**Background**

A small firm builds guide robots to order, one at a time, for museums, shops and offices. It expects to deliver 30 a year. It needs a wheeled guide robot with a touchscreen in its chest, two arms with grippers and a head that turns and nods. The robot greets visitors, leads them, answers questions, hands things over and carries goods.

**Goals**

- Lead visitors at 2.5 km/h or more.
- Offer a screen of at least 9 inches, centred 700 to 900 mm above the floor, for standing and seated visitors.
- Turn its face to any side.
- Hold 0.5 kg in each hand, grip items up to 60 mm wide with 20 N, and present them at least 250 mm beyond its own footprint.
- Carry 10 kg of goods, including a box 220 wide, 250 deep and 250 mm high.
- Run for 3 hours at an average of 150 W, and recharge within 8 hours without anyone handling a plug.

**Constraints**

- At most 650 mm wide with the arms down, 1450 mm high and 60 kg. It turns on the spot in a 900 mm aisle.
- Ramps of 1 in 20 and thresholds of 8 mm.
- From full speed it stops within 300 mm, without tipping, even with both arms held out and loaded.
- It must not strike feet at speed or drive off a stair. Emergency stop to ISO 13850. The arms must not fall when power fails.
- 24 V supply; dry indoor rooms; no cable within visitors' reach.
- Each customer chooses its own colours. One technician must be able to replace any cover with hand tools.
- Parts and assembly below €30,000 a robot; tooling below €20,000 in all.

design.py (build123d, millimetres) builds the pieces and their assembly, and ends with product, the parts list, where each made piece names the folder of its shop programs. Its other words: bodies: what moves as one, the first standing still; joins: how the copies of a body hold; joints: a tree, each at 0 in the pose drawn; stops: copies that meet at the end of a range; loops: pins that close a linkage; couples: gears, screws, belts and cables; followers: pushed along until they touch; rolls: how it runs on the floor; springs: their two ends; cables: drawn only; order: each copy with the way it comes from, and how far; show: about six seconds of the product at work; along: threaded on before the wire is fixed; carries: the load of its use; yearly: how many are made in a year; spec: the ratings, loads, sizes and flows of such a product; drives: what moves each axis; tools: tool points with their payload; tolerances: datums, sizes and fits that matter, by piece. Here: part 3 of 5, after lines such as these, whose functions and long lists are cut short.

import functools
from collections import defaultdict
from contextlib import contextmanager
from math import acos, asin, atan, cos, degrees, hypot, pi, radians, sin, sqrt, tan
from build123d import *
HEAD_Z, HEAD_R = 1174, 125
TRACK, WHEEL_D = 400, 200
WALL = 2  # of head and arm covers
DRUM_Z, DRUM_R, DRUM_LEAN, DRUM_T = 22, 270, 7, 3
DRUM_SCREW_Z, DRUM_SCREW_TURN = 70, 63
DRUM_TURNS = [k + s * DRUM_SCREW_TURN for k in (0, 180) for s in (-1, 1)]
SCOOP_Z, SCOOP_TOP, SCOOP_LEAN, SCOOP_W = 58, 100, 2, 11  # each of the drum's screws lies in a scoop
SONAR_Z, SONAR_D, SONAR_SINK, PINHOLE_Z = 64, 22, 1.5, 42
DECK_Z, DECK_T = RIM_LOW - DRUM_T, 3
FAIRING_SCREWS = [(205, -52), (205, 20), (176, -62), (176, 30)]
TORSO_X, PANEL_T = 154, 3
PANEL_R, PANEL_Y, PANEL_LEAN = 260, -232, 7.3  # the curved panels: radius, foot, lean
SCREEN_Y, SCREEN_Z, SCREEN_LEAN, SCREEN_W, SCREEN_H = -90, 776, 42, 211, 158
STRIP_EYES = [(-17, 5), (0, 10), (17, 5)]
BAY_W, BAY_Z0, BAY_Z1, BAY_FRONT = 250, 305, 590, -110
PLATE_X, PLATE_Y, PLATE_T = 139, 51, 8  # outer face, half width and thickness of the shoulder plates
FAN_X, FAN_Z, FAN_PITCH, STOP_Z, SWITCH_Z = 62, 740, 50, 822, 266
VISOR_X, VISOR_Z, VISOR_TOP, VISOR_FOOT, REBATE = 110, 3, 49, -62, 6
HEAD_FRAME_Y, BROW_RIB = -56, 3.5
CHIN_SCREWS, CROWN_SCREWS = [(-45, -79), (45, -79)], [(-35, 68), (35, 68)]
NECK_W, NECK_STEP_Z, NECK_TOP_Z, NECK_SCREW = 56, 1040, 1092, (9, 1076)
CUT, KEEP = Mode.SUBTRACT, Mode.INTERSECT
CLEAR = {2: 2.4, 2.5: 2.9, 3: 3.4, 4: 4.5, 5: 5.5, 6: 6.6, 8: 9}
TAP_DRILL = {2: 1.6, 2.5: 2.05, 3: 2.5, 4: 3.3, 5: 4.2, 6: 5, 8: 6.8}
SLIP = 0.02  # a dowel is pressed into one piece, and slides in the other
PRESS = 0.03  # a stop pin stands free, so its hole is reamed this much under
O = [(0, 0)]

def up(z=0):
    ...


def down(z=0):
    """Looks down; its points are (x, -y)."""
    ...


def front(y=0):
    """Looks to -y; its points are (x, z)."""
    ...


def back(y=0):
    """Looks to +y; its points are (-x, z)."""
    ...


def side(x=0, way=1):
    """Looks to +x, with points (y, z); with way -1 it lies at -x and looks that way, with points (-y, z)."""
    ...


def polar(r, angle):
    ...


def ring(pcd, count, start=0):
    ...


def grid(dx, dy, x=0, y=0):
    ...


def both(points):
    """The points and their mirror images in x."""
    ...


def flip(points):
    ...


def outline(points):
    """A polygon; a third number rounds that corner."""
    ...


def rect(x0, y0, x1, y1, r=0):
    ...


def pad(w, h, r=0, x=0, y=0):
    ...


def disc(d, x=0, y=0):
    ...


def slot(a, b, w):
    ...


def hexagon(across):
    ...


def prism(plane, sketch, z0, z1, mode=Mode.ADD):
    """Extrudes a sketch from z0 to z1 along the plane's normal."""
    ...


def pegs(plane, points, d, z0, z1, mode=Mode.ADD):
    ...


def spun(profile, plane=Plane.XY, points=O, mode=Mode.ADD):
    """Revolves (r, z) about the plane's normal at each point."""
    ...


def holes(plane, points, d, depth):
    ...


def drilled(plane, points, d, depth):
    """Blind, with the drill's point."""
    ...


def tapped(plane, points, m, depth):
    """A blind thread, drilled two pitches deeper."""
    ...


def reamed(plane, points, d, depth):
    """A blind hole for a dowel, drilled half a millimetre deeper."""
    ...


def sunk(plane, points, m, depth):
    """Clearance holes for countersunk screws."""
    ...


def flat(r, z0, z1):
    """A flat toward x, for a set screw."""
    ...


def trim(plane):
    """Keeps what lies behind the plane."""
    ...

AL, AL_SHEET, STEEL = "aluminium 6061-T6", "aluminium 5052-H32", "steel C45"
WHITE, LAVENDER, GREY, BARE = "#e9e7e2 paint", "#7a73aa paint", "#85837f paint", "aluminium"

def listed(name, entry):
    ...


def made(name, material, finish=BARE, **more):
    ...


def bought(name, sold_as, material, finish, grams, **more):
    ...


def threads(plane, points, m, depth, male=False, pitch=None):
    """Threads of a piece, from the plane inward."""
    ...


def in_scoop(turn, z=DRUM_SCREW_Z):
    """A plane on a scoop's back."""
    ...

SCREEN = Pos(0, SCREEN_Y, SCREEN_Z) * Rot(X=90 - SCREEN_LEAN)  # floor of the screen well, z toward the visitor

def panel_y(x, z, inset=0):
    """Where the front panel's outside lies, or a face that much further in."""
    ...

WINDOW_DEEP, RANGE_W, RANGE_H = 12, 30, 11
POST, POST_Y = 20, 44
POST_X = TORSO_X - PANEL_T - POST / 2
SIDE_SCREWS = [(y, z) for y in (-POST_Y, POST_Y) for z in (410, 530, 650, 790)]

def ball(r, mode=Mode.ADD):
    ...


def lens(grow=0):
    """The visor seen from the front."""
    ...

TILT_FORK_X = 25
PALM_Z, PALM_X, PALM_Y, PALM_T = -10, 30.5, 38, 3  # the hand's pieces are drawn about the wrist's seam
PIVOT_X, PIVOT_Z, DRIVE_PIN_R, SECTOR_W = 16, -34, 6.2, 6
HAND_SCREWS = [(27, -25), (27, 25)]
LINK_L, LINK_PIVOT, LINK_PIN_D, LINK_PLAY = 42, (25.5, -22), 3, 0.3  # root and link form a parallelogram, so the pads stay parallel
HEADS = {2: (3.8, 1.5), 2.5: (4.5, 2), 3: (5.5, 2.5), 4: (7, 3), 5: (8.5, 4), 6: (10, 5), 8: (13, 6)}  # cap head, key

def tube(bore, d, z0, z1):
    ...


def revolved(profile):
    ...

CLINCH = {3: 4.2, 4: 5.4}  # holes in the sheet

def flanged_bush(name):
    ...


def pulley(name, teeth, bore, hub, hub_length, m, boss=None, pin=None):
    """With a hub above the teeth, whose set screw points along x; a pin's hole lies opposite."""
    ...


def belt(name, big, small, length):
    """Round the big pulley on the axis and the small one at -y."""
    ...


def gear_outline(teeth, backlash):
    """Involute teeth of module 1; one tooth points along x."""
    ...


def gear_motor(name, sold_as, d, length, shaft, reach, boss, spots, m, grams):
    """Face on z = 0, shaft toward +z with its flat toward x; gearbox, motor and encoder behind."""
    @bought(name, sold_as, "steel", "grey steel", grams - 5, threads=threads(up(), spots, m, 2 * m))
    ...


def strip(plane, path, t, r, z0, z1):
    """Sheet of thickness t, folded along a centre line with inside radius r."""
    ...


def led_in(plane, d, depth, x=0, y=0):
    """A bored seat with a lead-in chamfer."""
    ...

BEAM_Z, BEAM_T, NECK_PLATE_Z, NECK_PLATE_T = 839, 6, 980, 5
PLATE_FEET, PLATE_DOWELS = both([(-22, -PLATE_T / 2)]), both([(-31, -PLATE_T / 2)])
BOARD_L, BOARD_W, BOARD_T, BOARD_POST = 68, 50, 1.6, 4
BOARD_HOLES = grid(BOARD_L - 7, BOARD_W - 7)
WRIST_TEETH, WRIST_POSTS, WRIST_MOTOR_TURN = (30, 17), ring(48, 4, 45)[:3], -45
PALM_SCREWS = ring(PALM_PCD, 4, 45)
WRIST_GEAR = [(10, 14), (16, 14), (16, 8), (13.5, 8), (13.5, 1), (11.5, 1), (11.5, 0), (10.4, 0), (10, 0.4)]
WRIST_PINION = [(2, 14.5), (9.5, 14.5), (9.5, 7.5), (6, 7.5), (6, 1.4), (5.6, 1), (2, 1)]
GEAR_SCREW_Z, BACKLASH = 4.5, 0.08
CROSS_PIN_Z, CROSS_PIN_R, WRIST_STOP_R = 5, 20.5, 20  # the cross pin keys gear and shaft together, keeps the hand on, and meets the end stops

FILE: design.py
def spur_gear(blank, teeth, hub):
    with BuildPart() as part:
        spun(blank)
        prism(up(), disc(teeth + 4) - gear_outline(teeth, BACKLASH), blank[2][1], blank[1][1], CUT)
        holes(side(hub), [(0, GEAR_SCREW_Z)], 3, hub)
    return part.part


@made("Wrist gear", "brass C360", "brass")
def make_wrist_gear():
    with BuildPart() as part:
        add(spur_gear(WRIST_GEAR, WRIST_TEETH[0], 13.5))
        holes(side(13.5, -1), [(0, CROSS_PIN_Z)], 3 - PRESS, 5)
    return part.part


@made("Wrist pinion", STEEL, "bright steel")
def make_wrist_pinion():
    return spur_gear(WRIST_PINION, WRIST_TEETH[1], 6)


# ================================================================ gripper
GRIP_MOTOR_SCREWS, WORM_R, WORM_L, WORM_HUB, WHEEL_TEETH, WORM_PLAY = ring(13, 2, 90), 6, 18, 8, 20, 0.25
WORM_LEAD_ANGLE = degrees(atan(0.5 / WORM_R))
gear_motor("Gripper motor", "planetary gear motor 16 mm, 24 V 5 W, 66 to 1, 0.27 N m, 170 rpm, multi-turn encoder", 16, 50, 4, 28, 7, GRIP_MOTOR_SCREWS, 2, 48)
PALM_R, WORM_BRIDGE_Z, WORM_BRIDGE_T = 3, PIVOT_Z - WORM_L / 2 - 1.1, 8
WORM_BRIDGE_SCREW = [(0, WORM_BRIDGE_Z - WORM_BRIDGE_T / 2)]
PALM_PATH = both([(PALM_Y - PALM_T / 2, PALM_Z - PALM_T / 2), (PALM_Y - PALM_T / 2, WORM_BRIDGE_Z - 10)][::-1])
WORM_END = PIVOT_Z - PALM_Z + PALM_T + 0.3  # the hub stops just short of the palm
WORM_BORE, WORM_DEEP = 4, 26
WORM_BLANK = [(0, WORM_L - 1), (2.7, WORM_L - 1), (2.985, WORM_L - 1.3), (2.985, WORM_L / 2), (WORM_R + 1, WORM_L / 2), (WORM_R + 1, -WORM_L / 2), (4.6, -WORM_L / 2), (4.6, -WORM_L / 2 - WORM_HUB),
              (4.3, -WORM_L / 2 - WORM_HUB - 0.3), (4.3, WORM_END), (0, WORM_END)]
WORM_ROOT = pi / 2 - 2 * 1.25 * tan(radians(20))  # the groove's width at its root
WORM_WHEEL = tube(5.03, WHEEL_TEETH + 2, -SECTOR_W / 2, SECTOR_W / 2)
WHEEL_PIN_TURN = -90 - 90 / WHEEL_TEETH  # a quarter pitch off a tooth: turned over, the wheel meets the worm's other side


@made("Palm", AL_SHEET)
def make_palm():
    with BuildPart() as part:
        strip(side(), PALM_PATH, PALM_T, PALM_R, -32, 32)
        prism(front(), outline(both([(PALM_X, 0), (PALM_X, PIVOT_Z, 6), (7, WORM_BRIDGE_Z - 10, 4)])), -50, 50, KEEP)
        holes(front(-PALM_Y), WORM_BRIDGE_SCREW, CLEAR[4], 2 * PALM_Y)
        holes(up(PALM_Z), O, 7.2, PALM_T)
        holes(up(PALM_Z), GRIP_MOTOR_SCREWS, CLEAR[2], PALM_T)
        holes(up(PALM_Z), PALM_SCREWS, CLEAR[3], PALM_T)
        holes(up(PALM_Z), both(HAND_SCREWS), 3, PALM_T)
        holes(front(-PALM_Y), both([(PIVOT_X, PIVOT_Z)]), 5, 2 * PALM_Y)
        holes(front(-PALM_Y), both([LINK_PIVOT]), LINK_PIN_D, 2 * PALM_Y)
    return part.part


@made("Worm bridge", AL)
def make_worm_bridge():
    """Between the palm's cheeks; takes the worm's thrust, 170 N at a grip of 20 N, off the motor."""
    with BuildPart() as part:
        prism(up(), pad(14, 2 * (PALM_Y - PALM_T)), -WORM_BRIDGE_T, 0)
        holes(up(), O, 8, WORM_BRIDGE_T)
        for plane in (front(PALM_T - PALM_Y), back(PALM_Y - PALM_T)):
            tapped(plane, [(0, -WORM_BRIDGE_T / 2)], 4, 8)
    return part.part


flanged_bush("Worm bush")


@made("Worm", STEEL, "bright steel")
def make_worm():
    """One start, module 1, right-handed; it locks itself."""
    root, out = WORM_R - 1.25, 2.35 * tan(radians(20))
    groove = Plane.XZ * outline([(root, -WORM_ROOT / 2), (WORM_R + 1.1, -WORM_ROOT / 2 - out), (WORM_R + 1.1, WORM_ROOT / 2 + out), (root, WORM_ROOT / 2)])
    turn = Solid.sweep(groove.face(), Edge.make_helix(pi, pi, WORM_R), is_frenet=True)
    with BuildPart() as part:
        spun(WORM_BLANK, Plane(Rot(Z=90)))
        for k in range(-4, 4):
            add(Pos(0, 0, k * pi) * turn, mode=CUT)
        holes(down(WORM_END), O, WORM_BORE, WORM_DEEP)
        drilled(down(WORM_END), O, WORM_BORE - 0.2, WORM_DEEP + 1)
        holes(side(4.6), [(0, -(WORM_L + WORM_HUB) / 2)], 3, 4.6)
    return part.part


@made("Worm wheel", "phosphor bronze", "bronze")
def make_worm_wheel():
    twist = degrees(SECTOR_W * tan(radians(WORM_LEAD_ANGLE)) / (WHEEL_TEETH / 2))
    section = Pos(0, 0, -SECTOR_W / 2) * Rot(Z=-twist / 2) * gear_outline(WHEEL_TEETH, WORM_PLAY)
    with BuildPart() as part:
        add(Solid.extrude_linear_with_rotation(section.face(), (0, 0, 0), (0, 0, SECTOR_W), twist))
        holes(up(SECTOR_W / 2), O, 2 * WORM_WHEEL[0][0], SECTOR_W)
        holes(up(SECTOR_W / 2), [polar(DRIVE_PIN_R, WHEEL_PIN_TURN)], 3, SECTOR_W)
    return part.part


@listed("Drive pin", {"bought": "ISO2338 3x40", "finish": "bright steel"})
def make_drive_pin():
    return revolved(tube(0, 3, 0, 40))


def hinge_pin(d, groove, width):
    half = [(0, 40.5), (d / 2 - 0.3, 40.5), (d / 2 - 0.01, 40.2), (d / 2 - 0.01, PALM_Y + 0.05 + width), (groove / 2, PALM_Y + 0.05 + width), (groove / 2, PALM_Y + 0.05), (d / 2 - 0.01, PALM_Y + 0.05)]
    return revolved(half + [(r, -z) for r, z in half[::-1]])


def e_clip(groove, d, mouth, t):
    with BuildPart() as part:
        prism(up(), disc(d) - disc(groove) - rect(0, -mouth / 2, d, mouth / 2), 0, t)
    return part.part


@bought("Finger pin", "hinge pin 5 x 81 with two grooves for E-clips", "stainless steel 304", "bright steel", 12)
def make_finger_pin():
    return hinge_pin(5, 4, 0.75)


@listed("Pin clip", {"bought": "DIN6799 4", "finish": "black steel"})
def make_pin_clip():
    return e_clip(4, 9, 3.34, 0.7)


@bought("Link pivot", "hinge pin 3 x 81 with two grooves for E-clips", "stainless steel 304", "bright steel", 4.4)
def make_link_pivot():
    return hinge_pin(LINK_PIN_D, 2.3, 0.65)


@listed("Pivot clip", {"bought": "DIN6799 2.3", "finish": "black steel"})
def make_pivot_clip():
    return e_clip(2.3, 6, 1.94, 0.6)


@bought("Finger bush", "sintered bronze bush 5 x 7 x 10", "sintered bronze", "bronze", 1.3)
def make_finger_bush():
    return revolved(tube(5.03, 7, 0, 10))


# ================================================================ neck and head
PAN_C, TILT_C = belt("Pan belt", 60, 20, 200), belt("Tilt belt", 80, 20, 220)
HEAD_MOTOR_SCREWS, PINION_LIFT, BELT_TRAVEL = ring(22, 2), 6, 0.75
gear_motor("Head motor", "planetary gear motor 28 mm, 24 V 10 W, 50 to 1, 0.6 N m, 110 rpm, ball-bearing output, multi-turn encoder", 28, 72, 6, 21, 12, HEAD_MOTOR_SCREWS, 3, 185)
HEAD_PINION = pulley("Head pinion", 20, 6, 15, 6, 3)
PAN_PULLEY = pulley("Pan pulley", 60, 30, 42, 8, 4, (33, PINION_LIFT), 4)
TILT_PULLEY = pulley("Tilt pulley", 80, 8, 20, 8, 4, (10.4, 2))
NECK_SCREWS, FORK_FEET, NECK_SPAN, NECK_FLANGE_Z = ring(58, 4, 45), ring(33, 4, 45), 33, 1046
NECK_HOUSING = [(21.4, 0), (33.6, 0), (34, -0.4), (34, -6), (25, -6), (25, -35.5), (24.5, -36), (19, -36), (19, -NECK_SPAN), (21, -NECK_SPAN), (21, -0.4)]
NECK_SPACER, NECK_SLEEVE = tube(38, 41.9, 0, NECK_SPAN - 14), tube(30.1, 33.5, 0, NECK_SPAN - 14)
NECK_L, NECK_THREAD = 111, 13  # the shaft is drawn from its flange, thread upward
FORK_DOWELS = both([polar(16.5, 75), polar(16.5, -75)])
# The head turns a little over a full circle: a pin through pulley and shaft throws a lever over, against one of two screw heads.
PAN_PIN_Z, PAN_PIN_R = NECK_PLATE_Z + PINION_LIFT + PAN_PULLEY[2], 28
PAN_LEVER_X, PAN_LEVER_L, PAN_LEVER_W, PAN_LEVER_T, PAN_LEVER_THROW = 45, 21, 5, 15.7, 19
PAN_STOPS = [tuple((Pos(PAN_LEVER_X, 0) * Rot(Z=way * PAN_LEVER_THROW) * Pos(-12, -way * (PAN_LEVER_W + HEADS[4][0]) / 2)).position)[:2] for way in (1, -1)]
NECK_SHAFT = [(11, NECK_L), (13.9, NECK_L), (15, NECK_L - 1.1), (15, 43), (16.5, 43), (16.5, 10), (20.6, 10), (21, 9.6), (21, 0.4), (20.6, 0), (11, 0)]


def belt_slots(plane, t, slots=((0, 12.2), *[(x, 3.6) for x, _ in HEAD_MOTOR_SCREWS])):
    """A head motor slides along the plane's y to tension its belt."""
    for x, w in slots:
        prism(plane, slot((x, -BELT_TRAVEL), (x, BELT_TRAVEL), w), -t, 0, CUT)


@made("Neck housing", AL)
def make_neck_housing():
    with BuildPart() as part:
        spun(NECK_HOUSING)
        holes(up(), NECK_SCREWS, 4, 6)
    return part.part


@made("Neck spacer", AL)
def make_neck_spacer():
    return revolved(NECK_SPACER)


@made("Neck sleeve", AL)
def make_neck_sleeve():
    """Between the inner rings; the lock nut draws up against it."""
    return revolved(NECK_SLEEVE)


@made("Neck shaft", AL)
def make_neck_shaft():
    with BuildPart() as part:
        spun(NECK_SHAFT)
        tapped(down(), FORK_FEET, 3, 6)
        reamed(down(), FORK_DOWELS, 3, 7.3)
        holes(side(15, -1), [(0, NECK_FLANGE_Z - PAN_PIN_Z)], 4 - PRESS, 6)
    return part.part


def pan_lever_plan():
    with BuildSketch() as sketch:
        add(disc(13) + slot((0, 0), (-PAN_LEVER_L, 0), PAN_LEVER_W))
        fillet(sketch.vertices().sort_by_distance((-6, 0, 0))[:2], 3.2)
    return sketch.sketch


@made("Pan lever", AL)
def make_pan_lever():
    with BuildPart() as part:
        prism(up(), pan_lever_plan(), 0, PAN_LEVER_T)
        holes(up(PAN_LEVER_T), O, 6.1, PAN_LEVER_T)
    return part.part


@listed("Thin nut M5", {"bought": "ISO4035 M5", "finish": "zinc steel"})
def make_thin_nut_m5():
    with BuildPart() as part:
        prism(up(), hexagon(8) - disc(5), 0, 2.7)
    return part.part


@bought("Neck nut", "shaft lock nut M30 x 1.5 with locking insert", "steel", "black steel", 45, threads=threads(up(), O, 30, 11, pitch=1.5))
def make_neck_nut():
    with BuildPart() as part:
        spun([(15, 0), (16.7, 0), (16.7, -4), (21, -4), (21, -11), (15, -11)])
        pegs(up(-4), ring(42, 4, 45), 5, -7, 0, CUT)
    return part.part


TILT_T, TILT_R = 3, 3
TILT_PATH = [(TILT_FORK_X - TILT_T / 2, 17), (TILT_FORK_X - TILT_T / 2, NECK_FLANGE_Z - HEAD_Z + TILT_T / 2), (0.2, NECK_FLANGE_Z - HEAD_Z + TILT_T / 2)]
TILT_MOTOR = Plane(side(TILT_FORK_X).location * Pos(0, -TILT_C))


def tilt_cheek():
    """Half of the tilt fork; it stands on the neck shaft's flange."""
    foot = up(TILT_PATH[1][1] + TILT_T / 2)
    strip(front(), TILT_PATH, TILT_T, TILT_R, -20, 20)
    prism(side(), outline(both([(20, -150), (20, -45, 20), (15, 17, 12)])), -30, 30, KEEP)
    holes(side(TILT_FORK_X), O, 16, TILT_T)
    holes(side(TILT_FORK_X), both([(NECK_SCREW[0], NECK_SCREW[1] - HEAD_Z)]), 3, TILT_T)
    holes(foot, O, 20, TILT_T)
    holes(foot, FORK_FEET, CLEAR[3], TILT_T)
    holes(foot, FORK_DOWELS, 3 + SLIP, TILT_T)


@made("Tilt motor cheek", AL_SHEET)
def make_tilt_motor_cheek():
    with BuildPart() as part:
        tilt_cheek()
        belt_slots(TILT_MOTOR, TILT_T)
    return part.part


@made("Tilt cheek", AL_SHEET)
def make_tilt_cheek():
    with BuildPart() as part:
        tilt_cheek()
        belt_slots(TILT_MOTOR, TILT_T, [(0, 28.6)])
    return part.part


FRAME_X, FRAME_T, TILT_HUB_SCREWS = 56, 3, ring(18, 3, 60)
TILT_HUB = [(4, 0), (12.6, 0), (13, -0.4), (13, -9.6), (12.6, -10), (4.4, -10), (4, -9.6)]
FRAME_PATH = both([(FRAME_X + FRAME_T / 2, 17), (FRAME_X + FRAME_T / 2, HEAD_FRAME_Y + FRAME_T / 2)])
CAMERA_D, CAMERA_L, CAMERA_FLAT, CAMERA_SCREW = 8, 7.5, 3.5, 4  # the barrel; a set screw on its flat levels and holds the camera
CAMERA_PITCH, CAMERA_STEP, CAMERA_HEAD = 15, 14, 4  # each lens stands close behind the visor, and sees past its neighbour
CAMERAS = both([(58 + k * CAMERA_PITCH, -96 + k * CAMERA_STEP) for k in range(3)])  # x and y of their seats
BAR_SCREWS, BAR_T, BAR_W = both([(30, VISOR_Z)]), 8, 15
FACE_L, FACE_W, FACE_Z, FACE_POST = 100, 66, 13, 30
FACE_HOLES = both([(45, -28), (20, 28)])
HUB_PLUG, MIC_PLUGS, CAMERA_PLUGS = (0, 13), both([(6, 25)]), both([(36, y) for y in (4, 12, 20)])
EYES, EYE_W, EYE_H, EYE_Y, MOUTH = both([(39, 25)]), 11, 30, -95, (38, 22, -4)
EYE_T, TILT_SHAFT_D, HEAD_CABLE = 5, 8, (0, 26)


TILT_FLAT_R, TILT_SHAFT_X = 3.6, FRAME_X - 1  # the shaft ends inside its hubs, clear of the frame's legs
TILT_FLATS = [(TILT_FLAT_R, -FRAME_X - 1, -44), (TILT_FLAT_R, 37, FRAME_X + 1)]


@made("Tilt shaft", "hardened shaft steel", "bright steel")
def make_tilt_shaft():
    with BuildPart() as part:
        pegs(up(), O, TILT_SHAFT_D, -TILT_SHAFT_X, TILT_SHAFT_X)
        for at in TILT_FLATS:
            flat(*at)
    return part.part


@made("Tilt hub", AL)
def make_tilt_hub():
    with BuildPart() as part:
        spun(TILT_HUB)
        holes(up(), TILT_HUB_SCREWS, 3, 10)
        holes(side(13), [(0, -5)], 4, 13)
    return part.part


@bought("Shaft collar", "shaft collar 8 x 16 x 10 with bearing shoulder", "steel", "black steel", 10, threads=threads(side(8), [(0, 6)], 4, 4))
def make_shaft_collar():
    with BuildPart() as part:
        spun([(4, 0), (5.2, 0), (5.2, 2), (8, 2), (8, 10), (4, 10)])
        holes(side(8), [(0, 6)], 4, 8)
    return part.part


@made("Head frame", AL_SHEET, "black")
def make_head_frame():
    web = front(HEAD_FRAME_Y)
    with BuildPart() as part:
        strip(up(), FRAME_PATH, FRAME_T, FRAME_T, -86, 76)
        prism(front(), outline(both([(27, -25, 5), (38, -50, 20), (38, -86, 4), (52, -86, 4), (52, -22), (70, -22), (70, 22), (52, 22), (52, 50, 5), (42, 76, 5)])), -30, 70, KEEP)
        holes(web, CHIN_SCREWS + CROWN_SCREWS, 3.2, FRAME_T)
        holes(web, BAR_SCREWS, CLEAR[4], FRAME_T)
        holes(web, [(x, z + FACE_Z) for x, z in FACE_HOLES], CLINCH[3], FRAME_T)
        holes(web, [HEAD_CABLE], 20, FRAME_T)
        for way in (1, -1):
            holes(side(FRAME_X + FRAME_T, way), [(way * y, z) for y, z in TILT_HUB_SCREWS], CLEAR[3], FRAME_T)
    return part.part


@made("Camera bar", AL, "black anodised aluminium")
def make_camera_bar():
    steps = [(x + way * CAMERA_PITCH / 2, y) for x, y in CAMERAS[:3] for way in (-1, 1)]
    with BuildPart() as part:
        prism(up(VISOR_Z), outline(both([(steps[0][0], HEAD_FRAME_Y - BAR_T, 2), *steps, (steps[-1][0], HEAD_FRAME_Y)])), -BAR_W / 2, BAR_W / 2)
        for x, y in CAMERAS:
            reamed(front(y), [(x, VISOR_Z)], CAMERA_D + SLIP, CAMERA_L + 0.5)
            holes(down(VISOR_Z - BAR_W / 2), [(x, -y - CAMERA_SCREW)], 3, BAR_W / 2)
        holes(back(HEAD_FRAME_Y), BAR_SCREWS, 4, BAR_T)
    return part.part


@bought("Camera", "miniature colour camera, plain 8 mm barrel with a flat parallel to the sensor's rows, 60 degree lens, side lead, 5 V 0.4 W", "aluminium and glass", "black plastic", 4)
def make_camera():
    r = CAMERA_D / 2 - 0.005
    with BuildPart() as part:
        spun([(0, -CAMERA_L), (r - 0.4, -CAMERA_L), (r, 0.4 - CAMERA_L), (r, 0), (6.5, 0), (6.5, CAMERA_HEAD), (3, CAMERA_HEAD), (2.2, CAMERA_HEAD - 0.6), (0, CAMERA_HEAD - 0.2)])
        flat(CAMERA_FLAT, -CAMERA_L, -1)
    return part.part


@made("Face board", "FR4", "black plastic")
def make_face_board():
    with BuildPart() as part:
        prism(up(), pad(FACE_L, FACE_W, 3), 0, BOARD_T)
        holes(up(BOARD_T), FACE_HOLES, 3.2, BOARD_T)
    return part.part


MASK_R, MASK_T, MOUTH_FIELD, MOUTH_BARS = HEAD_R - 2 * WALL - 0.1, 2.3, (88, 30, 4, 0, -7), 10

@made("Face mask", "PA12", "#0c0c0e paint")
def make_face_mask():
    """Black, behind the visor: it shields the cameras from the face's lights. The mouth is a grille in a sunk field."""
    width, height, mouth_z = MOUTH
    pitch = width / MOUTH_BARS
    with BuildPart() as part:
        for x, z in EYES:
            prism(front(EYE_Y), pad(EYE_W + 3.5, EYE_H + 3.5, 3, x, z), 0, 30)
        ball(MASK_R - 0.7, KEEP)
        with BuildPart():
            ball(MASK_R)
            ball(MASK_R - MASK_T, CUT)
            prism(front(), lens(1), 0, 150, KEEP)
            trim(down(VISOR_FOOT + 4))  # clear of the neck slot's cheeks
        with BuildPart(mode=CUT):
            prism(front(), pad(*MOUTH_FIELD), 0, 150)
            ball(MASK_R - 0.8, CUT)
        for x, z in EYES:
            prism(front(EYE_Y), pad(EYE_W + 0.4, EYE_H + 0.4, 2.2, x, z), 0, 30, CUT)
        for k in range(MOUTH_BARS):
            prism(front(), pad(pitch - 1.2, height, 0, (k + 0.5) * pitch - width / 2, mouth_z), 0, 150, CUT)
        for way in (1, -1):  # one window leaves each three cameras their 60 degrees
            prism(front(), pad(47, 19, 6, way * CAMERAS[1][0], VISOR_Z), 0, 150, CUT)
    return part.part


@made("Eye", "acrylic", "#dfe8ff plastic")
def make_eye():
    """An opal diffuser."""
    with BuildPart() as part:
        prism(up(), pad(EYE_W, EYE_H, 2), 0, EYE_T)
    return part.part


@bought("Microphone", "omnidirectional microphone insert with leads, 6 across", "aluminium", BARE, 0.4)
def make_microphone():
    return revolved(tube(0, 6, -5, 0))


# ================================================================ running gear
FLOOR_Z, FLOOR_T, FLOOR_R = 37, 5, 252  # top of the base plate
AXLE_Z = WHEEL_D / 2  # the wheel unit is drawn with its axis on z, measured from the centre plane, and y up
HUB_IN, HUB_OUT, HUB_W, HUB_SHOULDER, WHEEL_W = 126, 176, 56, 146, 36
GEARBOX_SCREWS, RETAINER_SCREWS, HUB_FEET = grid(47, 47), grid(38, 38), grid(40, 28, 0, (HUB_IN + HUB_OUT) / 2)
HUB_BORE, HUB_SEAT_D, RETAINER_T = 28, 32, 3
AXLE_IN, AXLE_OUT, KEY_L, KEYS = 104, 209.5, 18, (115, 197)
AXLE = [(0, AXLE_OUT), (7, AXLE_OUT), (7.495, AXLE_OUT - 0.5), (7.495, HUB_SHOULDER), (9.5, HUB_SHOULDER), (9.5, HUB_SHOULDER - 4), (7.495, HUB_SHOULDER - 4), (7.495, AXLE_IN + 0.5), (7, AXLE_IN), (0, AXLE_IN)]
INNER_SPACER, OUTER_SPACER = tube(15.1, 19, 0, 12), tube(28, 31.9, 0, 12)
WHEEL_DRIVE = "brushless planetary gear motor 52 mm, 24 V 70 W, 36 to 1, 5 N m, 80 rpm, hollow output 15, spring brake of 5 N m at the output, encoder"
CASTOR_X, CASTOR_Y, CASTOR_D, CASTOR_W, CASTOR_HUB = 45, 204, 100, 38, 44  # omni wheels have no trail, so they stand as far out as the drum allows
CASTOR = "omni wheel 100 x 38, two rows of polyurethane rollers, ball bearings on a sleeve of bore 12, 50 kg"
# The body stands on a pair of omni wheels at each end. Both drive wheels ride on one rocker, which two springs and its own weight press down with 190 N.
# An end lifts at 70 N m with the arms hanging and at 51 with both held out and loaded; the brakes give 37 and 41.
ROCKER_TOP, ROCKER_T, ROCKER_X, ROCKER_Y, WHEEL_DROP = 25, 10, 120, 180, 9
ROCKER_Z, DROP_SCREW_Z = ROCKER_TOP - ROCKER_T / 2, FLOOR_Z + WHEEL_DROP + HEADS[6][0] / 2
HANGER_T, HANGER_SCREWS = 8, both([(12, 4)])
HANGER_X = ROCKER_X + 1.1
WHEEL_SPRING_X, WHEEL_SPRING_Y, WHEEL_SPRING_D, WHEEL_SPRING_WIRE, WHEEL_SPRING_COILS, WHEEL_SPRING_L, WHEEL_SPRING_FREE = 165, -46, 18, 1.8, 14, 55, 80  # 45 N each
WHEEL_SPRINGS, SPRING_SEAT_T = both([(WHEEL_SPRING_X, WHEEL_SPRING_Y)]), 3
SPRING_SEAT_Z, SPRING_FEET = ROCKER_TOP + WHEEL_SPRING_L, [(0, -28), (0, -43)]  # about the spring's axis
SPRING_SEAT_PATH = [(-50, FLOOR_Z + SPRING_SEAT_T / 2), (-15, FLOOR_Z + SPRING_SEAT_T / 2), (-15, SPRING_SEAT_Z + SPRING_SEAT_T / 2), (10, SPRING_SEAT_Z + SPRING_SEAT_T / 2)]
WHEEL_FEET = [(way * z, x) for way in (1, -1) for x, z in HUB_FEET]


def rocker_turn(y, z, to):
    """The rocker's angle, downward, that brings its point (y, z) to another height."""
    r = hypot(ROCKER_Y - y, z - ROCKER_Z)
    return round(degrees(asin((z - ROCKER_Z) / r) - asin((to - ROCKER_Z) / r)), 2)


ROCKER_RANGE = (rocker_turn(-HUB_W / 2, ROCKER_TOP, FLOOR_Z - FLOOR_T), rocker_turn(0, DROP_SCREW_Z, DROP_SCREW_Z - WHEEL_DROP))  # the wheels rise 6 and drop 9


@made("Wheel rocker", AL)
def make_wheel_rocker():
    y, lobe, end = HUB_W / 2, WHEEL_SPRING_X - 11, ROCKER_Y + 10
    plan = outline(both([(lobe, -y, 4), (lobe, WHEEL_SPRING_Y - 10, 8), (HUB_OUT, WHEEL_SPRING_Y - 10, 8), (HUB_OUT, y, 3), (ROCKER_X, y, 8), (ROCKER_X, end, 3), (ROCKER_X - 26, end, 6), (ROCKER_X - 56, 118, 20)]))
    with BuildPart() as part:
        prism(up(ROCKER_TOP), plan, -ROCKER_T, 0)
        holes(up(ROCKER_TOP), both([(52, 46)]), 76, ROCKER_T)
        holes(up(ROCKER_TOP), WHEEL_SPRINGS, 8, ROCKER_T)
        sunk(down(ROCKER_TOP - ROCKER_T), WHEEL_FEET, 6, ROCKER_T)
        for way in (1, -1):
            tapped(side(ROCKER_X, way), [(way * ROCKER_Y, ROCKER_Z)], 5, 11.5)
    return part.part


@made("Rocker hanger", AL)
def make_rocker_hanger():
    """Drawn about the rocker's axis."""
    top = FLOOR_Z - FLOOR_T - ROCKER_Z
    with BuildPart() as part:
        prism(up(), outline(both([(18, top), (18, -1, 3), (6, -7.5, 6)])), 0, HANGER_T)
        holes(up(HANGER_T), O, 8, HANGER_T)
        tapped(back(top), HANGER_SCREWS, 4, 8)
    return part.part


flanged_bush("Rocker bush")


@made("Wheel spring", "spring steel", "bright steel")
def make_wheel_spring():
    return revolved(tube(WHEEL_SPRING_D - 2 * WHEEL_SPRING_WIRE, WHEEL_SPRING_D, 0, WHEEL_SPRING_L))


@made("Spring seat", "mild steel S235", "zinc steel")
def make_spring_seat():
    """A screw's head centres the spring at each end."""
    with BuildPart() as part:
        strip(side(), SPRING_SEAT_PATH, SPRING_SEAT_T, SPRING_SEAT_T, -10, 10)
        holes(up(SPRING_SEAT_Z + SPRING_SEAT_T), O, CLEAR[8], SPRING_SEAT_T)
        holes(up(FLOOR_Z + SPRING_SEAT_T), SPRING_FEET, CLEAR[5], SPRING_SEAT_T)
    return part.part


@bought("Service foot", "levelling foot, fixed base M8 x 40, base 30, 100 kg", "zinc steel", "black plastic", 21, threads=threads(up(40), O, 8, 40, True))
def make_service_foot():
    """Four stand 14 clear of the floor and catch a sideways lurch; wound down, they carry the robot while a castor unit is off."""
    with BuildPart() as part:
        spun([(0, -13), (15, -13), (15, -8, 1), (8.5, -6), (4, -6), (4, 39.2), (3.2, 40), (0, 40)])
        prism(up(), hexagon(14), -6, 0)
    return part.part


def wheel_bracket_plan():
    return outline(both([(HUB_W / 2, ROCKER_TOP - AXLE_Z), (HUB_W / 2, HUB_W / 2 + 1, 4)]))


@made("Wheel bracket", AL)
def make_wheel_bracket():
    with BuildPart() as part:
        prism(up(), wheel_bracket_plan(), HUB_IN, HUB_OUT)
        led_in(up(HUB_OUT), HUB_SEAT_D, HUB_OUT - HUB_SHOULDER)
        holes(down(HUB_IN), O, HUB_BORE, HUB_OUT - HUB_IN)
        tapped(down(HUB_IN), GEARBOX_SCREWS, 5, 12)
        tapped(up(HUB_OUT), RETAINER_SCREWS, 4, 9)
        tapped(down(HUB_IN), [(0, AXLE_Z - DROP_SCREW_Z)], 6, 14)
        tapped(front(ROCKER_TOP - AXLE_Z), HUB_FEET, 6, 13)
    return part.part


@made("Bearing retainer", AL_SHEET)
def make_bearing_retainer():
    with BuildPart() as part:
        prism(up(), pad(54, 54, 8) - disc(HUB_BORE), 0, RETAINER_T)
        sunk(up(RETAINER_T), RETAINER_SCREWS, 4, RETAINER_T)
    return part.part


def key_seat(z):
    return slot((0, z - KEY_L / 2 + 2.5), (0, z + KEY_L / 2 - 2.5), 5)


@made("Axle", STEEL, "bright steel")
def make_axle():
    with BuildPart() as part:
        spun(AXLE)
        for z in KEYS:
            prism(back(4.5), key_seat(z), 0, 4, CUT)
        tapped(up(AXLE_OUT), O, 5, 11)
    return part.part


@made("Inner spacer", STEEL, "bright steel")
def make_inner_spacer():
    return revolved(INNER_SPACER)


@made("Outer spacer", AL)
def make_outer_spacer():
    return revolved(OUTER_SPACER)


@bought("Key", "parallel key 5 x 5 x 18, round ends", "steel", "bright steel", 3.3)
def make_key():
    with BuildPart() as part:
        prism(up(), key_seat(0), 0, 5)
    return part.part


@bought("Axle washer", "large washer 5.3 x 22 x 2", "steel", "zinc steel", 5.6)
def make_axle_washer():
    return revolved(tube(5.3, 22, 0, 2))


def keyed_bore(z0, z1):
    prism(up(), disc(15) + rect(-2.51, 0, 2.51, 9.8), z0, z1, CUT)


DRIVE_WHEEL = "drive wheel 200 x 36, polyurethane on aluminium, bore 15 with 5 mm keyway"


@bought("Wheel", DRIVE_WHEEL, "aluminium", BARE, 650)
def make_wheel():
    a, b, mid = (TRACK - WHEEL_W) / 2, (TRACK + WHEEL_W) / 2, TRACK / 2
    with BuildPart() as part:
        spun([(0, HUB_OUT), (10, HUB_OUT), (10, a), (20, a), (22, mid - 3), (80, mid - 3), (82, a), (86, a), (86, b), (82, b), (80, mid + 3), (22, mid + 3), (20, AXLE_OUT + 0.5), (0, AXLE_OUT + 0.5)])
        holes(up(b), ring(104, 6), 34, WHEEL_W)
        keyed_bore(HUB_OUT, b)
    return part.part


@bought("Tyre", DRIVE_WHEEL, "rubber", "dark grey rubber", 340)
def make_tyre():
    a, b = (TRACK - WHEEL_W) / 2, (TRACK + WHEEL_W) / 2
    return revolved([(86, a), (WHEEL_D / 2, a, 7), (WHEEL_D / 2, b, 7), (86, b)])


@bought("Wheel gearbox", WHEEL_DRIVE, "steel", "grey steel", 620)
def make_wheel_gearbox():
    with BuildPart() as part:
        prism(up(HUB_IN), pad(60, 60, 6), -6, 0)
        pegs(up(HUB_IN), O, 52, -46, 0)
        pegs(up(HUB_IN), O, 27.97, 0, 2)
        holes(up(HUB_IN + 2), O, 23.2, 28)
        holes(up(HUB_IN - 20), O, 40.2, 6)
        holes(up(HUB_IN), GEARBOX_SCREWS, CLEAR[5], 6)
    return part.part


@bought("Wheel motor", WHEEL_DRIVE, "steel and copper", "black steel", 560)
def make_wheel_motor():
    return revolved(tube(0, 50, 38, HUB_IN - 46))


@bought("Wheel brake", WHEEL_DRIVE, "steel and copper", "zinc steel", 220)
def make_wheel_brake():
    return revolved([(0, 38), (23, 38), (23, 20), (17, 20), (17, 11), (0, 11)])


@bought("Wheel gearbox output", WHEEL_DRIVE, "steel", "bright steel", 90)
def make_wheel_gearbox_output():
    with BuildPart() as part:
        pegs(up(), O, 23, HUB_IN - 25.9, HUB_IN + 2)
        pegs(up(), O, 40, HUB_IN - 25.9, HUB_IN - 20.1)  # planet carrier
        keyed_bore(AXLE_IN - 1, HUB_IN + 2)
    return part.part


@bought("Omni wheel", CASTOR, "rubber", "grey rubber", 265)
def make_omni_wheel():
    """Nine rollers a row turn across the wheel; they are drawn in one with it"""
    r, roller, half, rows = CASTOR_D / 2, CASTOR_W / 4, 10.5, ((CASTOR_W / 4, 0), (-CASTOR_W / 4, 20))
    end = sqrt(r * r - half * half) - r + roller
    with BuildSketch() as section:
        with BuildLine():
            ThreePointArc((-half, end), (0, roller), (half, end))
            Polyline((half, end), (half, 0), (-half, 0), (-half, end))
        make_face()
    barrel = Solid.revolve(section.face(), 360, Axis.X)
    with BuildPart() as part:
        spun([(8.05, -18), (14, -18), (16, -13), (34, -13), (34, 13), (16, 13), (14, 18), (8.05, 18)])
        for z, start in rows:
            for k in range(9):
                add(Rot(Z=start + 40 * k) * Pos(0, roller - r, z) * barrel)
                prism(Plane(Rot(Z=start + 40 * k + 20)), outline(both([(0.6, -33), (4.2, -44, 1)])), z - 3, z + 3)
    return part.part


@bought("Omni wheel sleeve", CASTOR, "steel", "bright steel", 32)
def make_omni_wheel_sleeve():
    half = [(6.02, CASTOR_HUB / 2 - 0.05), (9.5, CASTOR_HUB / 2 - 0.05), (9.5, 18.1), (8, 18.1)]
    return revolved(half + [(r, -z) for r, z in half[::-1]])


CASTOR_SHOULDER, CASTOR_END = CASTOR_X - CASTOR_HUB / 2, CASTOR_X + CASTOR_HUB / 2
CASTOR_BAR, CASTOR_HOLE = 16, 6.1
CASTOR_JOURNAL = [(5.6, CASTOR_END), (5.99, CASTOR_END - 0.4), (5.99, CASTOR_SHOULDER), (CASTOR_BAR / 2, CASTOR_SHOULDER)]


@made("Castor axle", STEEL, "bright steel")
def make_castor_axle():
    with BuildPart() as part:
        spun([(0, CASTOR_END), *CASTOR_JOURNAL, *flip(CASTOR_JOURNAL)[::-1], (0, -CASTOR_END)])
        for plane in (up(CASTOR_END), down(-CASTOR_END)):
            tapped(plane, O, 6, 16)
    return part.part


BRIDGE_T, BRIDGE_Y, BRIDGE_W, BRIDGE_Z = 3, 194, 76, CASTOR_D + 6
BRIDGE_X = CASTOR_END + BRIDGE_T / 2
BRIDGE_PATH = both([(94, FLOOR_Z + BRIDGE_T / 2), (BRIDGE_X, FLOOR_Z + BRIDGE_T / 2), (BRIDGE_X, BRIDGE_Z + BRIDGE_T / 2)])
BRIDGE_FEET, COIL_SCREWS = grid(170, 52), both([(56, 26)])


@made("Castor bridge", "mild steel S235", "zinc steel")
def make_castor_bridge():
    with BuildPart() as part:
        strip(front(), BRIDGE_PATH, BRIDGE_T, BRIDGE_T, -BRIDGE_W / 2, BRIDGE_W / 2)
        for way in (1, -1):
            holes(side(CASTOR_END + BRIDGE_T, way), [(way * (CASTOR_Y - BRIDGE_Y), CASTOR_D / 2)], CASTOR_HOLE, BRIDGE_T)
        holes(up(BRIDGE_Z + BRIDGE_T), COIL_SCREWS, CLINCH[4], BRIDGE_T)
        holes(up(FLOOR_Z + BRIDGE_T), BRIDGE_FEET, CLEAR[5], BRIDGE_T)
    return part.part


# ================================================================ supply and frame
CELL_L, CELL_W, CELL_H, CELL_Y, TRAY_T = 250, 74, 150, 75, 1.5
STRAP_SCREWS = both([(141, 9)])  # about the battery's middle
TRAY_PATH = both([(CELL_W / 2 + 0.3 + TRAY_T / 2, 30), (CELL_W / 2 + 0.3 + TRAY_T / 2, TRAY_T / 2)])
STRAP_PATH = both([(149, 1.5 * TRAY_T), (CELL_L / 2 + 0.3 + TRAY_T / 2, 1.5 * TRAY_T), (CELL_L / 2 + 0.3 + TRAY_T / 2, CELL_H + 1.5 * TRAY_T)])
POSTS, PILLARS, SERVICE_FEET = grid(2 * POST_X, 2 * POST_Y), grid(368, 224), grid(322, 344)  # the batteries slide out between them
DRUM_FEET = [(0, -232), (0, -243)]
CLIFF_SCREWS, CLIFF_FEET, CLIFF_LEAN = [(0, -18.5), (0, 18.5)], [(-5, -18.5), (-5, 18.5)], 40
CLIFFS = [Rot(Z=k + s * 36) * Pos(235, 0) for k in (0, 180) for s in (-1, 1)]
CLIFF_SEAT = Plane(Pos(0, 0, 16) * Rot(Y=-CLIFF_LEAN))  # looks out under the drum's foot, at the floor 26 outside the wheel's track and 164 from its axle


@bought("Battery", "nickel-metal hydride battery pack 12 V 24 Ah, ten prismatic cells, with thermistor, 30 A fuse and plug lead", "NiMH cells in ABS", "#2f4f3a plastic", 5700)
def make_battery():
    with BuildPart() as part:
        prism(up(), pad(CELL_L, CELL_W), 0, CELL_H)
        fillet(part.edges(), 3)
    return part.part


@made("Battery tray", "steel DC01", "zinc steel")
def make_battery_tray():
    with BuildPart() as part:
        strip(side(), TRAY_PATH, TRAY_T, TRAY_T, -149, 149)
        prism(up(), outline(both([(120, -50), (120, -30), (126, -12, 3), (149, -12, 3), (149, 29, 3), (120, 29), (120, 50)])), -1, 40, KEEP)
        holes(up(TRAY_T), STRAP_SCREWS, CLEAR[5], TRAY_T)
    return part.part


@made("Battery strap", "steel DC01", "zinc steel")
def make_battery_strap():
    with BuildPart() as part:
        strip(front(STRAP_SCREWS[0][1]), STRAP_PATH, TRAY_T, TRAY_T, -18, 18)
        holes(up(2 * TRAY_T), STRAP_SCREWS, CLEAR[5], TRAY_T)
    return part.part


def spots(frames, points):
    """Points of several frames, seen from above."""
    return [tuple((frame * Pos(*p)).position)[:2] for frame in frames for p in points]


HALVES = [Location(), Rot(Z=180)]
BRIDGES = [half * Pos(0, BRIDGE_Y) for half in HALVES]
CELLS = [half * Pos(0, CELL_Y, FLOOR_Z) for half in HALVES]
WINDOW_FRONT, WINDOW_REAR = -96, 88  # a wheel swings 4 forward as it drops, and stays 6 clear
HANGER_SPOTS = both([(HANGER_X + z, ROCKER_Y + y) for y, z in HANGER_SCREWS])


@made("Base plate", AL)
def make_base_plate():
    with BuildPart() as part:
        blank = disc(2 * FLOOR_R)
        rim, y, lobe = (TRACK - WHEEL_W) / 2 - 2.5, HUB_W / 2 + 2.5, WHEEL_SPRING_X - 13
        window = [(HUB_IN - 1.5, -y, 1), (lobe, -y, 2), (lobe, WHEEL_SPRING_Y - 12, 4), (rim, WHEEL_SPRING_Y - 12, 2), (rim, WINDOW_FRONT, 4), (rim + WHEEL_W + 6, WINDOW_FRONT, 4), (rim + WHEEL_W + 6, WINDOW_REAR, 4), (rim, WINDOW_REAR, 4), (rim, y, 4), (HUB_IN - 1.5, y, 1)]
        for way in (1, -1):
            blank -= pad(2 * CASTOR_END + 2, 200, 6, 0, way * (CASTOR_Y - CASTOR_D / 2 - 6 + 100)) + outline([(way * u, v, r) for u, v, r in window])
        prism(up(), blank, -FLOOR_T, 0)
        holes(up(), POSTS + PILLARS, CLEAR[6], FLOOR_T)
        holes(up(), SERVICE_FEET, 8, FLOOR_T)
        sunk(up(), HANGER_SPOTS, 4, FLOOR_T)
        holes(up(), spots(BRIDGES, BRIDGE_FEET) + spots(CELLS, STRAP_SCREWS) + spots([Pos(*at) for at in WHEEL_SPRINGS], SPRING_FEET), 5, FLOOR_T)
        holes(up(), spots([Rot(Z=turn) for turn in DRUM_TURNS], DRUM_FEET), 4, FLOOR_T)
        holes(up(), spots(CLIFFS, CLIFF_FEET), 3.2, FLOOR_T)
        for place in CLIFFS:
            prism(Plane(place), rect(6, -13, 30, 13, 3), -FLOOR_T, 0, CUT)
    return part.part


DRUM_LEG = lambda z: (in_scoop(0, z).origin.Y + (DRUM_T + 1) / cos(radians(SCOOP_LEAN)), z)
DRUM_BRACKET_PATH = [(-224, FLOOR_Z + 1), DRUM_LEG(FLOOR_Z + 1), DRUM_LEG(DRUM_SCREW_Z + 9)]


@made("Drum bracket", "steel DC01", "zinc steel")
def make_drum_bracket():
    with BuildPart() as part:
        strip(side(), DRUM_BRACKET_PATH, SHELF_T, SHELF_T, -9, 9)
        prism(up(), slot((0, DRUM_BRACKET_PATH[0][0] - 9), (0, -300), 18), 0, 100, KEEP)  # round toward the tyre
        holes(up(FLOOR_Z + 2), DRUM_FEET, CLEAR[4], 2)
        holes(in_scoop(0), O, CLINCH[4], 8)
    return part.part


PILLAR_D, PILLAR_L = 14, DECK_Z - DECK_T - FLOOR_Z


@made("Deck pillar", AL)
def make_deck_pillar():
    with BuildPart() as part:
        pegs(up(), O, PILLAR_D, 0, PILLAR_L)
        tapped(up(PILLAR_L), O, 6, 13)
        tapped(down(), O, 6, 13)
    return part.part


@made("Deck", AL_SHEET, GREY)
def make_deck():
    x = POST_X + POST / 2 + 0.5
    with BuildPart() as part:
        prism(up(), disc(466) - outline(both([(133, -146, 8), (133, -72, 4), (x, -72, 4), (x, 72, 4), (133, 72, 4), (133, 146, 8)])), -DECK_T, 0)
        holes(up(), PILLARS, CLEAR[6], DECK_T)
        holes(up(), both(FAIRING_SCREWS), CLINCH[4], DECK_T)
    return part.part


RACK_Z, SHELF_T, SHELF_X, SHELF_LIP, SHELF_SCREW = 198, 2, POST_X - POST / 2, 23, 13
LINER_ZS, SCREEN_ZS = (350, 560), (735, 770)
POST_ZS = sorted({RACK_Z + SHELF_SCREW, BAY_Z0 - SHELF_T - SHELF_SCREW, BAY_Z1 + SHELF_T + SHELF_SCREW, *LINER_ZS, *SCREEN_ZS, *[z for _, z in SIDE_SCREWS]})
POST_L, POST_THREAD = BEAM_Z - FLOOR_Z, 14
POST_SECTION = [(x * s, y * s) for s in (1, -1) for x, y in [(10, -10), (10, 10), (3, 10), (3, 8), (7.5, 8), (7.5, 4.5), (-7.5, 4.5), (-7.5, 8), (-3, 8), (-3, 10)]]


@made("Post", "aluminium 6063-T6")
def make_post():
    """A 20 mm section with two cable slots and a screw port."""
    with BuildPart() as part:
        prism(up(), outline(POST_SECTION) - disc(TAP_DRILL[6]), 0, POST_L)
        holes(up(POST_L), O, 6, POST_THREAD)
        holes(down(), O, 6, POST_THREAD)
        holes(side(POST / 2), [(0, z - FLOOR_Z) for z in POST_ZS], 4, POST)
    return part.part


def shelf_path(way):
    """A tray with its face on z = 0 and its lips up or down."""
    x = SHELF_X - SHELF_T / 2
    return both([(x, way * SHELF_LIP), (x, -way * SHELF_T / 2)])


def shelf(way, plan):
    strip(front(), shelf_path(way), SHELF_T, SHELF_T, -250, 250)
    prism(up(), plan, -30, 30, KEEP)
    holes(side(SHELF_X), both([(POST_Y, way * SHELF_SCREW)]), CLEAR[4], 2 * SHELF_X)


def bay_plan(z):
    """From the bay's front wall to the rear surround."""
    r = PANEL_R - PANEL_T - 1
    rear = -panel_y(0, z, PANEL_T + 1)
    return pad(2 * SHELF_X, 400, 0, 0, BAY_FRONT - 2 + 200) & (disc(2 * r, 0, rear - r) & rect(-124, -200, 124, 300)) + rect(-140, -200, 140, rear - 42)


# name: what is sold, length, width, height, grams, place
UNITS = {"Computer": ("embedded computer with laptop processor and wireless LAN, 12 V 35 W", 150, 116, 48, 1300, (-44, -72)),
         "Vision unit": ("3D vision and signal processor unit, six camera inputs, 12 V 15 W", 100, 84, 26, 420, (66, 84)),
         "Wheel driver": ("two-channel brushless servo driver, 24 V, 12 A peak each, with safe torque off, two speed monitor outputs, and brake outputs on a supply of their own with a release input", 116, 84, 30, 450, (-60, 84)),
         "Converter": ("DC-DC converter 24 V to 12 V 8 A and 5 V 4 A", 110, 50, 24, 260, (-50, 12)),
         "Amplifier": ("audio amplifier 2 x 5 W, 12 V, with four microphone inputs", 80, 54, 20, 110, (0, 10))}
POWER_L, POWER_W, POWER_AT = 120, 90, (80, -72)
POWER_HOLES, POWER_POST = grid(POWER_W - 8, POWER_L - 8) + both([(POWER_W / 2 - 4, 0)]), 6
POWER_PLUGS = {"battery": (4, 52), "switch": (25, 52), "charger": (-30, 53), "converter": (-30, 35), "wheels": (28.5, -53), "left": (15.5, -53), "right": (2.5, -53), "left bus": (-11, -55), "right bus": (-11, -48),
               "computer": (-40, 16), "stop": (-40, -12), "buttons": (-40, -28), "wheel stop": (-40, -44), "front edges": (-31, -55), "rear edges": (-22, -55)}
SPEAKER_X, SPEAKER_Z, SPEAKER_SCREWS, SPEAKER_FEET = 60, 40, grid(42, 42)[::3], both([(20, BAY_FRONT + 22)])
SPEAKER_PATH = [(BAY_FRONT + 32, 1), (BAY_FRONT + 1, 1), (BAY_FRONT + 1, 72)]


def unit_screws(name):
    _, length, width, *_ = UNITS[name]
    return grid(length - 8, width - 12)


def cased_unit(name):
    sold_as, length, width, height, grams, _ = UNITS[name]

    @bought(name, sold_as, "aluminium", "dark grey paint", grams)
    def make_unit():
        with BuildPart() as part:
            prism(up(), pad(length, width, 2), 0, 2)
            prism(up(), pad(length - 18, width), 2, height)
            for y in range(-width // 2 + 8, width // 2 - 4, 8):  # cooling ribs
                prism(up(height), pad(length, 4, 0, 0, y), -3, 0, CUT)
            holes(up(2), unit_screws(name), CLEAR[3], 2)
        return part.part


for unit in UNITS:
    cased_unit(unit)


def seat_screws(*names):
    return [spot for name in names for spot in spots([Pos(*UNITS[name][-1])], unit_screws(name))]


RACK_NUTS, ROOF_NUTS = seat_screws(*list(UNITS)[:-1]) + spots([Pos(*POWER_AT)], POWER_HOLES), seat_screws("Amplifier")
SPEAKERS = both([(SPEAKER_X, SPEAKER_Z)])
SPEAKER_NUTS = spots([Pos(*at) for at in SPEAKERS], SPEAKER_SCREWS)


@made("Rack", AL_SHEET)
def make_rack():
    with BuildPart() as part:
        shelf(1, pad(2 * SHELF_X, 280))
        holes(up(), RACK_NUTS, CLINCH[3], SHELF_T)
        prism(up(), pad(90, 34, 8, 65, 8), -SHELF_T, 0, CUT)  # cables from below
    return part.part


@made("Bay floor", AL_SHEET, GREY)
def make_bay_floor():
    with BuildPart() as part:
        shelf(-1, bay_plan(BAY_Z0))
    return part.part


@made("Bay roof", AL_SHEET, GREY)
def make_bay_roof():
    with BuildPart() as part:
        shelf(1, bay_plan(BAY_Z1 + SHELF_T))
        holes(up(), ROOF_NUTS, CLINCH[3], SHELF_T)
        holes(up(), SPEAKER_FEET, CLINCH[4], SHELF_T)
    return part.part


LINER_R = 16
LINER_PATH = both([(SHELF_X - 1, 200), (SHELF_X - 1, BAY_FRONT - 1)])


@made("Bay liner", "ABS", "light grey plastic")
def make_bay_liner():
    z0, z1 = BAY_Z0 + 0.3, BAY_Z1 - 0.3
    with BuildPart() as part:
        strip(up(), LINER_PATH, SHELF_T, LINER_R, z0, z1)
        prism(side(), outline([(-200, z0), (-panel_y(SHELF_X, z0, PANEL_T + 1), z0), (-panel_y(SHELF_X, z1, PANEL_T + 1), z1), (-200, z1)]), -200, 200, KEEP)
        holes(side(SHELF_X), [(y, z) for y in (-POST_Y, POST_Y) for z in LINER_ZS], CLEAR[4], 2 * SHELF_X)
    return part.part


@made("Speaker bracket", AL_SHEET)
def make_speaker_bracket():
    with BuildPart() as part:
        strip(side(), SPEAKER_PATH, SHELF_T, SHELF_T, -92, 92)
        holes(up(2), SPEAKER_FEET, CLEAR[4], 2)
        holes(front(BAY_FRONT), SPEAKERS, 47, 2)
        holes(front(BAY_FRONT), SPEAKER_NUTS, CLINCH[3], 2)
    return part.part


@bought("Speaker", "voice driver in a square frame, 52 wide and 32 deep, 8 ohm, 5 W", "steel and paper", "black plastic", 110)
def make_speaker():
    with BuildPart() as part:
        prism(up(), pad(52, 52, 5), 0, 2)
        spun([(0, 0), (23, 0), (14, -14), (20, -14), (20, -30), (0, -30)])
        spun([(0, 2), (22, 2), (7, -9), (0, -6)], mode=CUT)
        holes(up(2), grid(42, 42), CLEAR[3], 2)
    return part.part


@bought("Fan", "slim case fan, square frame 60, 15 deep, 12 V 1.5 W, 28 m3/h", "PBT", "black plastic", 30)
def make_fan():
    with BuildPart() as part:
        prism(up(), pad(60, 60, 4) - disc(57), 0, 15)
        pegs(up(), O, 26, 0, 14)
        for k in range(7):
            prism(Plane(Rot(Z=360 * k / 7) * Pos(0, 0, 7) * Rot(X=35)), rect(10, -7, 28.6, 7), -0.5, 0.5)
        holes(up(15), grid(FAN_PITCH, FAN_PITCH), 4.3, 15)
    return part.part


@bought("Fan guard", "finger guard for a 60 mm fan", "PA6", "black plastic", 4)
def make_fan_guard():
    with BuildPart() as part:
        prism(up(), pad(60, 60, 4) - disc(57) + pad(58, 2) + pad(2, 58) + disc(12), -2, 0)
        for d in (26, 43):
            spun(tube(d - 3, d, -2, 0))
        holes(up(), grid(FAN_PITCH, FAN_PITCH), 4.3, 2)
    return part.part


@bought("Stop button", "latching red mushroom switch with two opening contacts, for a 22.5 hole", "PA6", "#c0281e plastic", 40, threads=threads(up(), O, 22, 14, True, 1.5))
def make_stop_button():
    return revolved([(0, 22), (15, 20, 3), (15, 12), (9, 10), (9, 5), (14.5, 5), (14.5, 0), (11, 0), (11, -14), (10, -14), (10, -42), (0, -42)])


@bought("Main switch", "latching on-off push switch, flush, 40 A at 32 V DC, for a 22.5 hole", "PA6", "black plastic", 30, threads=threads(up(), O, 22, 14, True, 1.5))
def make_main_switch():
    return revolved([(0, 1.5), (9, 1.5), (9, 2), (12.5, 2, 1), (12.5, 0), (11, 0), (11, -14), (10, -14), (10, -34), (0, -34)])


@bought("Reset button", "momentary push switch, flush, 2 A, for a 22.5 hole", "PA6", "#2a56a8 plastic", 20, threads=threads(up(), O, 22, 14, True, 1.5))
def make_reset_button():
    return make_main_switch()


@bought("Release switch", "key switch, sprung to the middle, one closing contact each way, 3 A, for a 22.5 hole", "PA6", "black plastic", 35, threads=threads(up(), O, 22, 14, True, 1.5))
def make_release_switch():
    """Held one way it frees the wheels' brakes, the other way the arms'."""
    with BuildPart() as part:
        add(make_main_switch())
        prism(up(), pad(2, 9), -6, 2, CUT)
    return part.part


@bought("Panel nut", "panel nut M22 x 1.5", "PA6", "black plastic", 3, threads=threads(up(), O, 22, 6, pitch=1.5))
def make_panel_nut():
    with BuildPart() as part:
        prism(up(), hexagon(27) - disc(22), -6, 0)
    return part.part


@bought("Charging coil", "potted inductive charging receiver, 32 V 4 A, ends the NiMH charge by voltage, temperature and time", "copper in epoxy", "black plastic", 520)
def make_charging_coil():
    with BuildPart() as part:
        prism(up(), outline(both([(66, 18, 3), (66, 38, 8), (50, 48, 6)])) - rect(-49, 0, 49, 34), 0, 4)
        prism(up(), rect(-46, 34, 46, 48, 3), 4, 62)
        holes(up(4), COIL_SCREWS, CLEAR[4], 4)
    return part.part


@bought("Sonar", "ultrasonic range sensor 22 mm, 5 V", "aluminium and PBT", "#3a3632 plastic", 12)
def make_sonar():
    return revolved([(0, -3.2), (6, -3.2), (9, -SONAR_SINK), (SONAR_D / 2 - 0.05, -SONAR_SINK), (SONAR_D / 2 - 0.05, -12), (0, -12)])


@bought("Cliff sensor", "infrared range sensor 4 to 30 cm, 5 V, with two mounting ears", "ABS", "black plastic", 3.6)
def make_cliff_sensor():
    with BuildPart() as part:
        prism(up(), slot(*CLIFF_SCREWS, 7.5), 0, 1.5)
        prism(up(), pad(13, 29.5), 0, 8)
        prism(up(), pad(8.5, 25), -4, 0)
        holes(up(1.5), CLIFF_SCREWS, 3.2, 1.5)
    return part.part


@made("Cliff sensor stand", "PA12", "white plastic")
def make_cliff_sensor_stand():
    with BuildPart() as part:
        prism(front(), outline([(-9, 0), (10, 0), (10, 14), (0, 25), (-9, 25)]), -22.5, 22.5)
        trim(CLIFF_SEAT)
        prism(front(), outline([(-5, 0), (11, 0), (11, 25), (-10, 25), (-10, 6), (-5, 6)]), -14.5, 14.5, CUT)
        holes(CLIFF_SEAT, CLIFF_SCREWS, 2.3, 9.5)
        holes(down(), CLIFF_FEET, 2.3, 9)
    return part.part


@bought("Range sensor", "infrared time-of-flight area sensor, 8 x 8 zones over 60 x 60 degrees, 5 to 350 cm, with filter window and a switching output for its set field, 5 V", "ABS", "#1a0e14 plastic", 3.5)
def make_range_sensor():
    with BuildPart() as part:
        prism(up(), pad(RANGE_W, RANGE_H), -RANGE_H, 0)
    return part.part


@bought("Presence sensor", "presence sensor module, ultrasonic and infrared, 5 V", "FR4 and PBT", "black plastic", 9)
def make_presence_sensor():
    with BuildPart() as part:
        prism(up(), pad(48, 14, 1), -8, 0)
        for x, d in STRIP_EYES:
            pegs(up(), [(x, 0)], d - 0.4, 0, 4)
    return part.part


@made("Power board", "FR4", "green plastic")
def make_power_board():
    with BuildPart() as part:
        prism(up(), pad(POWER_W, POWER_L, 3), 0, BOARD_T)
        holes(up(BOARD_T), POWER_HOLES, 3.2, BOARD_T)
    return part.part


@made("Joint driver", "FR4", "green plastic")
def make_joint_driver():
    with BuildPart() as part:
        prism(up(), pad(BOARD_L, BOARD_W, 2), 0, BOARD_T)
        holes(up(BOARD_T), BOARD_HOLES, 2.7, BOARD_T)
    return part.part


# ---------------------------------------------------------------- screen
GLASS_Z, SCREEN_T, SCREEN_SCREWS, GASKET_T = -WALL - 1.4, 12, grid(216, 156), 2
CRADLE_Z = GLASS_Z - SCREEN_T
CRADLE_PATH = both([(SHELF_X - 1, -75), (SHELF_X - 1, CRADLE_Z - 1)])
CRADLE_SCREWS = [tuple((SCREEN.inverse() * Pos(0, -POST_Y, z)).position)[1:] for z in SCREEN_ZS]


@bought("Touchscreen", "touchscreen module 10.4 inch, 243 x 185 x 12, 12 V 9 W", "glass and steel", "#cfeff2 plastic", 850, threads=threads(down(-SCREEN_T), SCREEN_SCREWS, 3, 5))
def make_touchscreen():
    with BuildPart() as part:
        prism(up(), pad(243, 185, 2), -SCREEN_T, 0)
        holes(down(-SCREEN_T), SCREEN_SCREWS, 3, 5)
    return part.part


@made("Screen gasket", "foam", "black rubber")
def make_screen_gasket():
    with BuildPart() as part:
        prism(up(), pad(SCREEN_W + 12, SCREEN_H + 12, 3) - pad(SCREEN_W + 1, SCREEN_H + 1, 1), 0, GASKET_T)
    return part.part


@made("Screen bracket", AL_SHEET)
def make_screen_bracket():
    with BuildPart() as part:
        strip(front(), CRADLE_PATH, SHELF_T, SHELF_T, -86, 86)
        prism(side(), outline([(-86, 0), (-86, -30), (-14, -75, 6), (30, -75, 6), (86, -30), (86, 0)]), -200, 200, KEEP)
        prism(up(CRADLE_Z), pad(170, 110, 12), -2, 0, CUT)
        holes(up(CRADLE_Z), SCREEN_SCREWS, CLEAR[3], 2)
        holes(side(SHELF_X), CRADLE_SCREWS, CLEAR[4], 2 * SHELF_X)
    return part.part


# ---------------------------------------------------------------- top of the frame
PLATE_SPOTS, BEAM_DOWELS = (both([(PLATE_X - PLATE_T / 2, y) for y, _ in feet]) for feet in (PLATE_FEET, PLATE_DOWELS))
BEAM_BOARDS = both([(52, 26)])
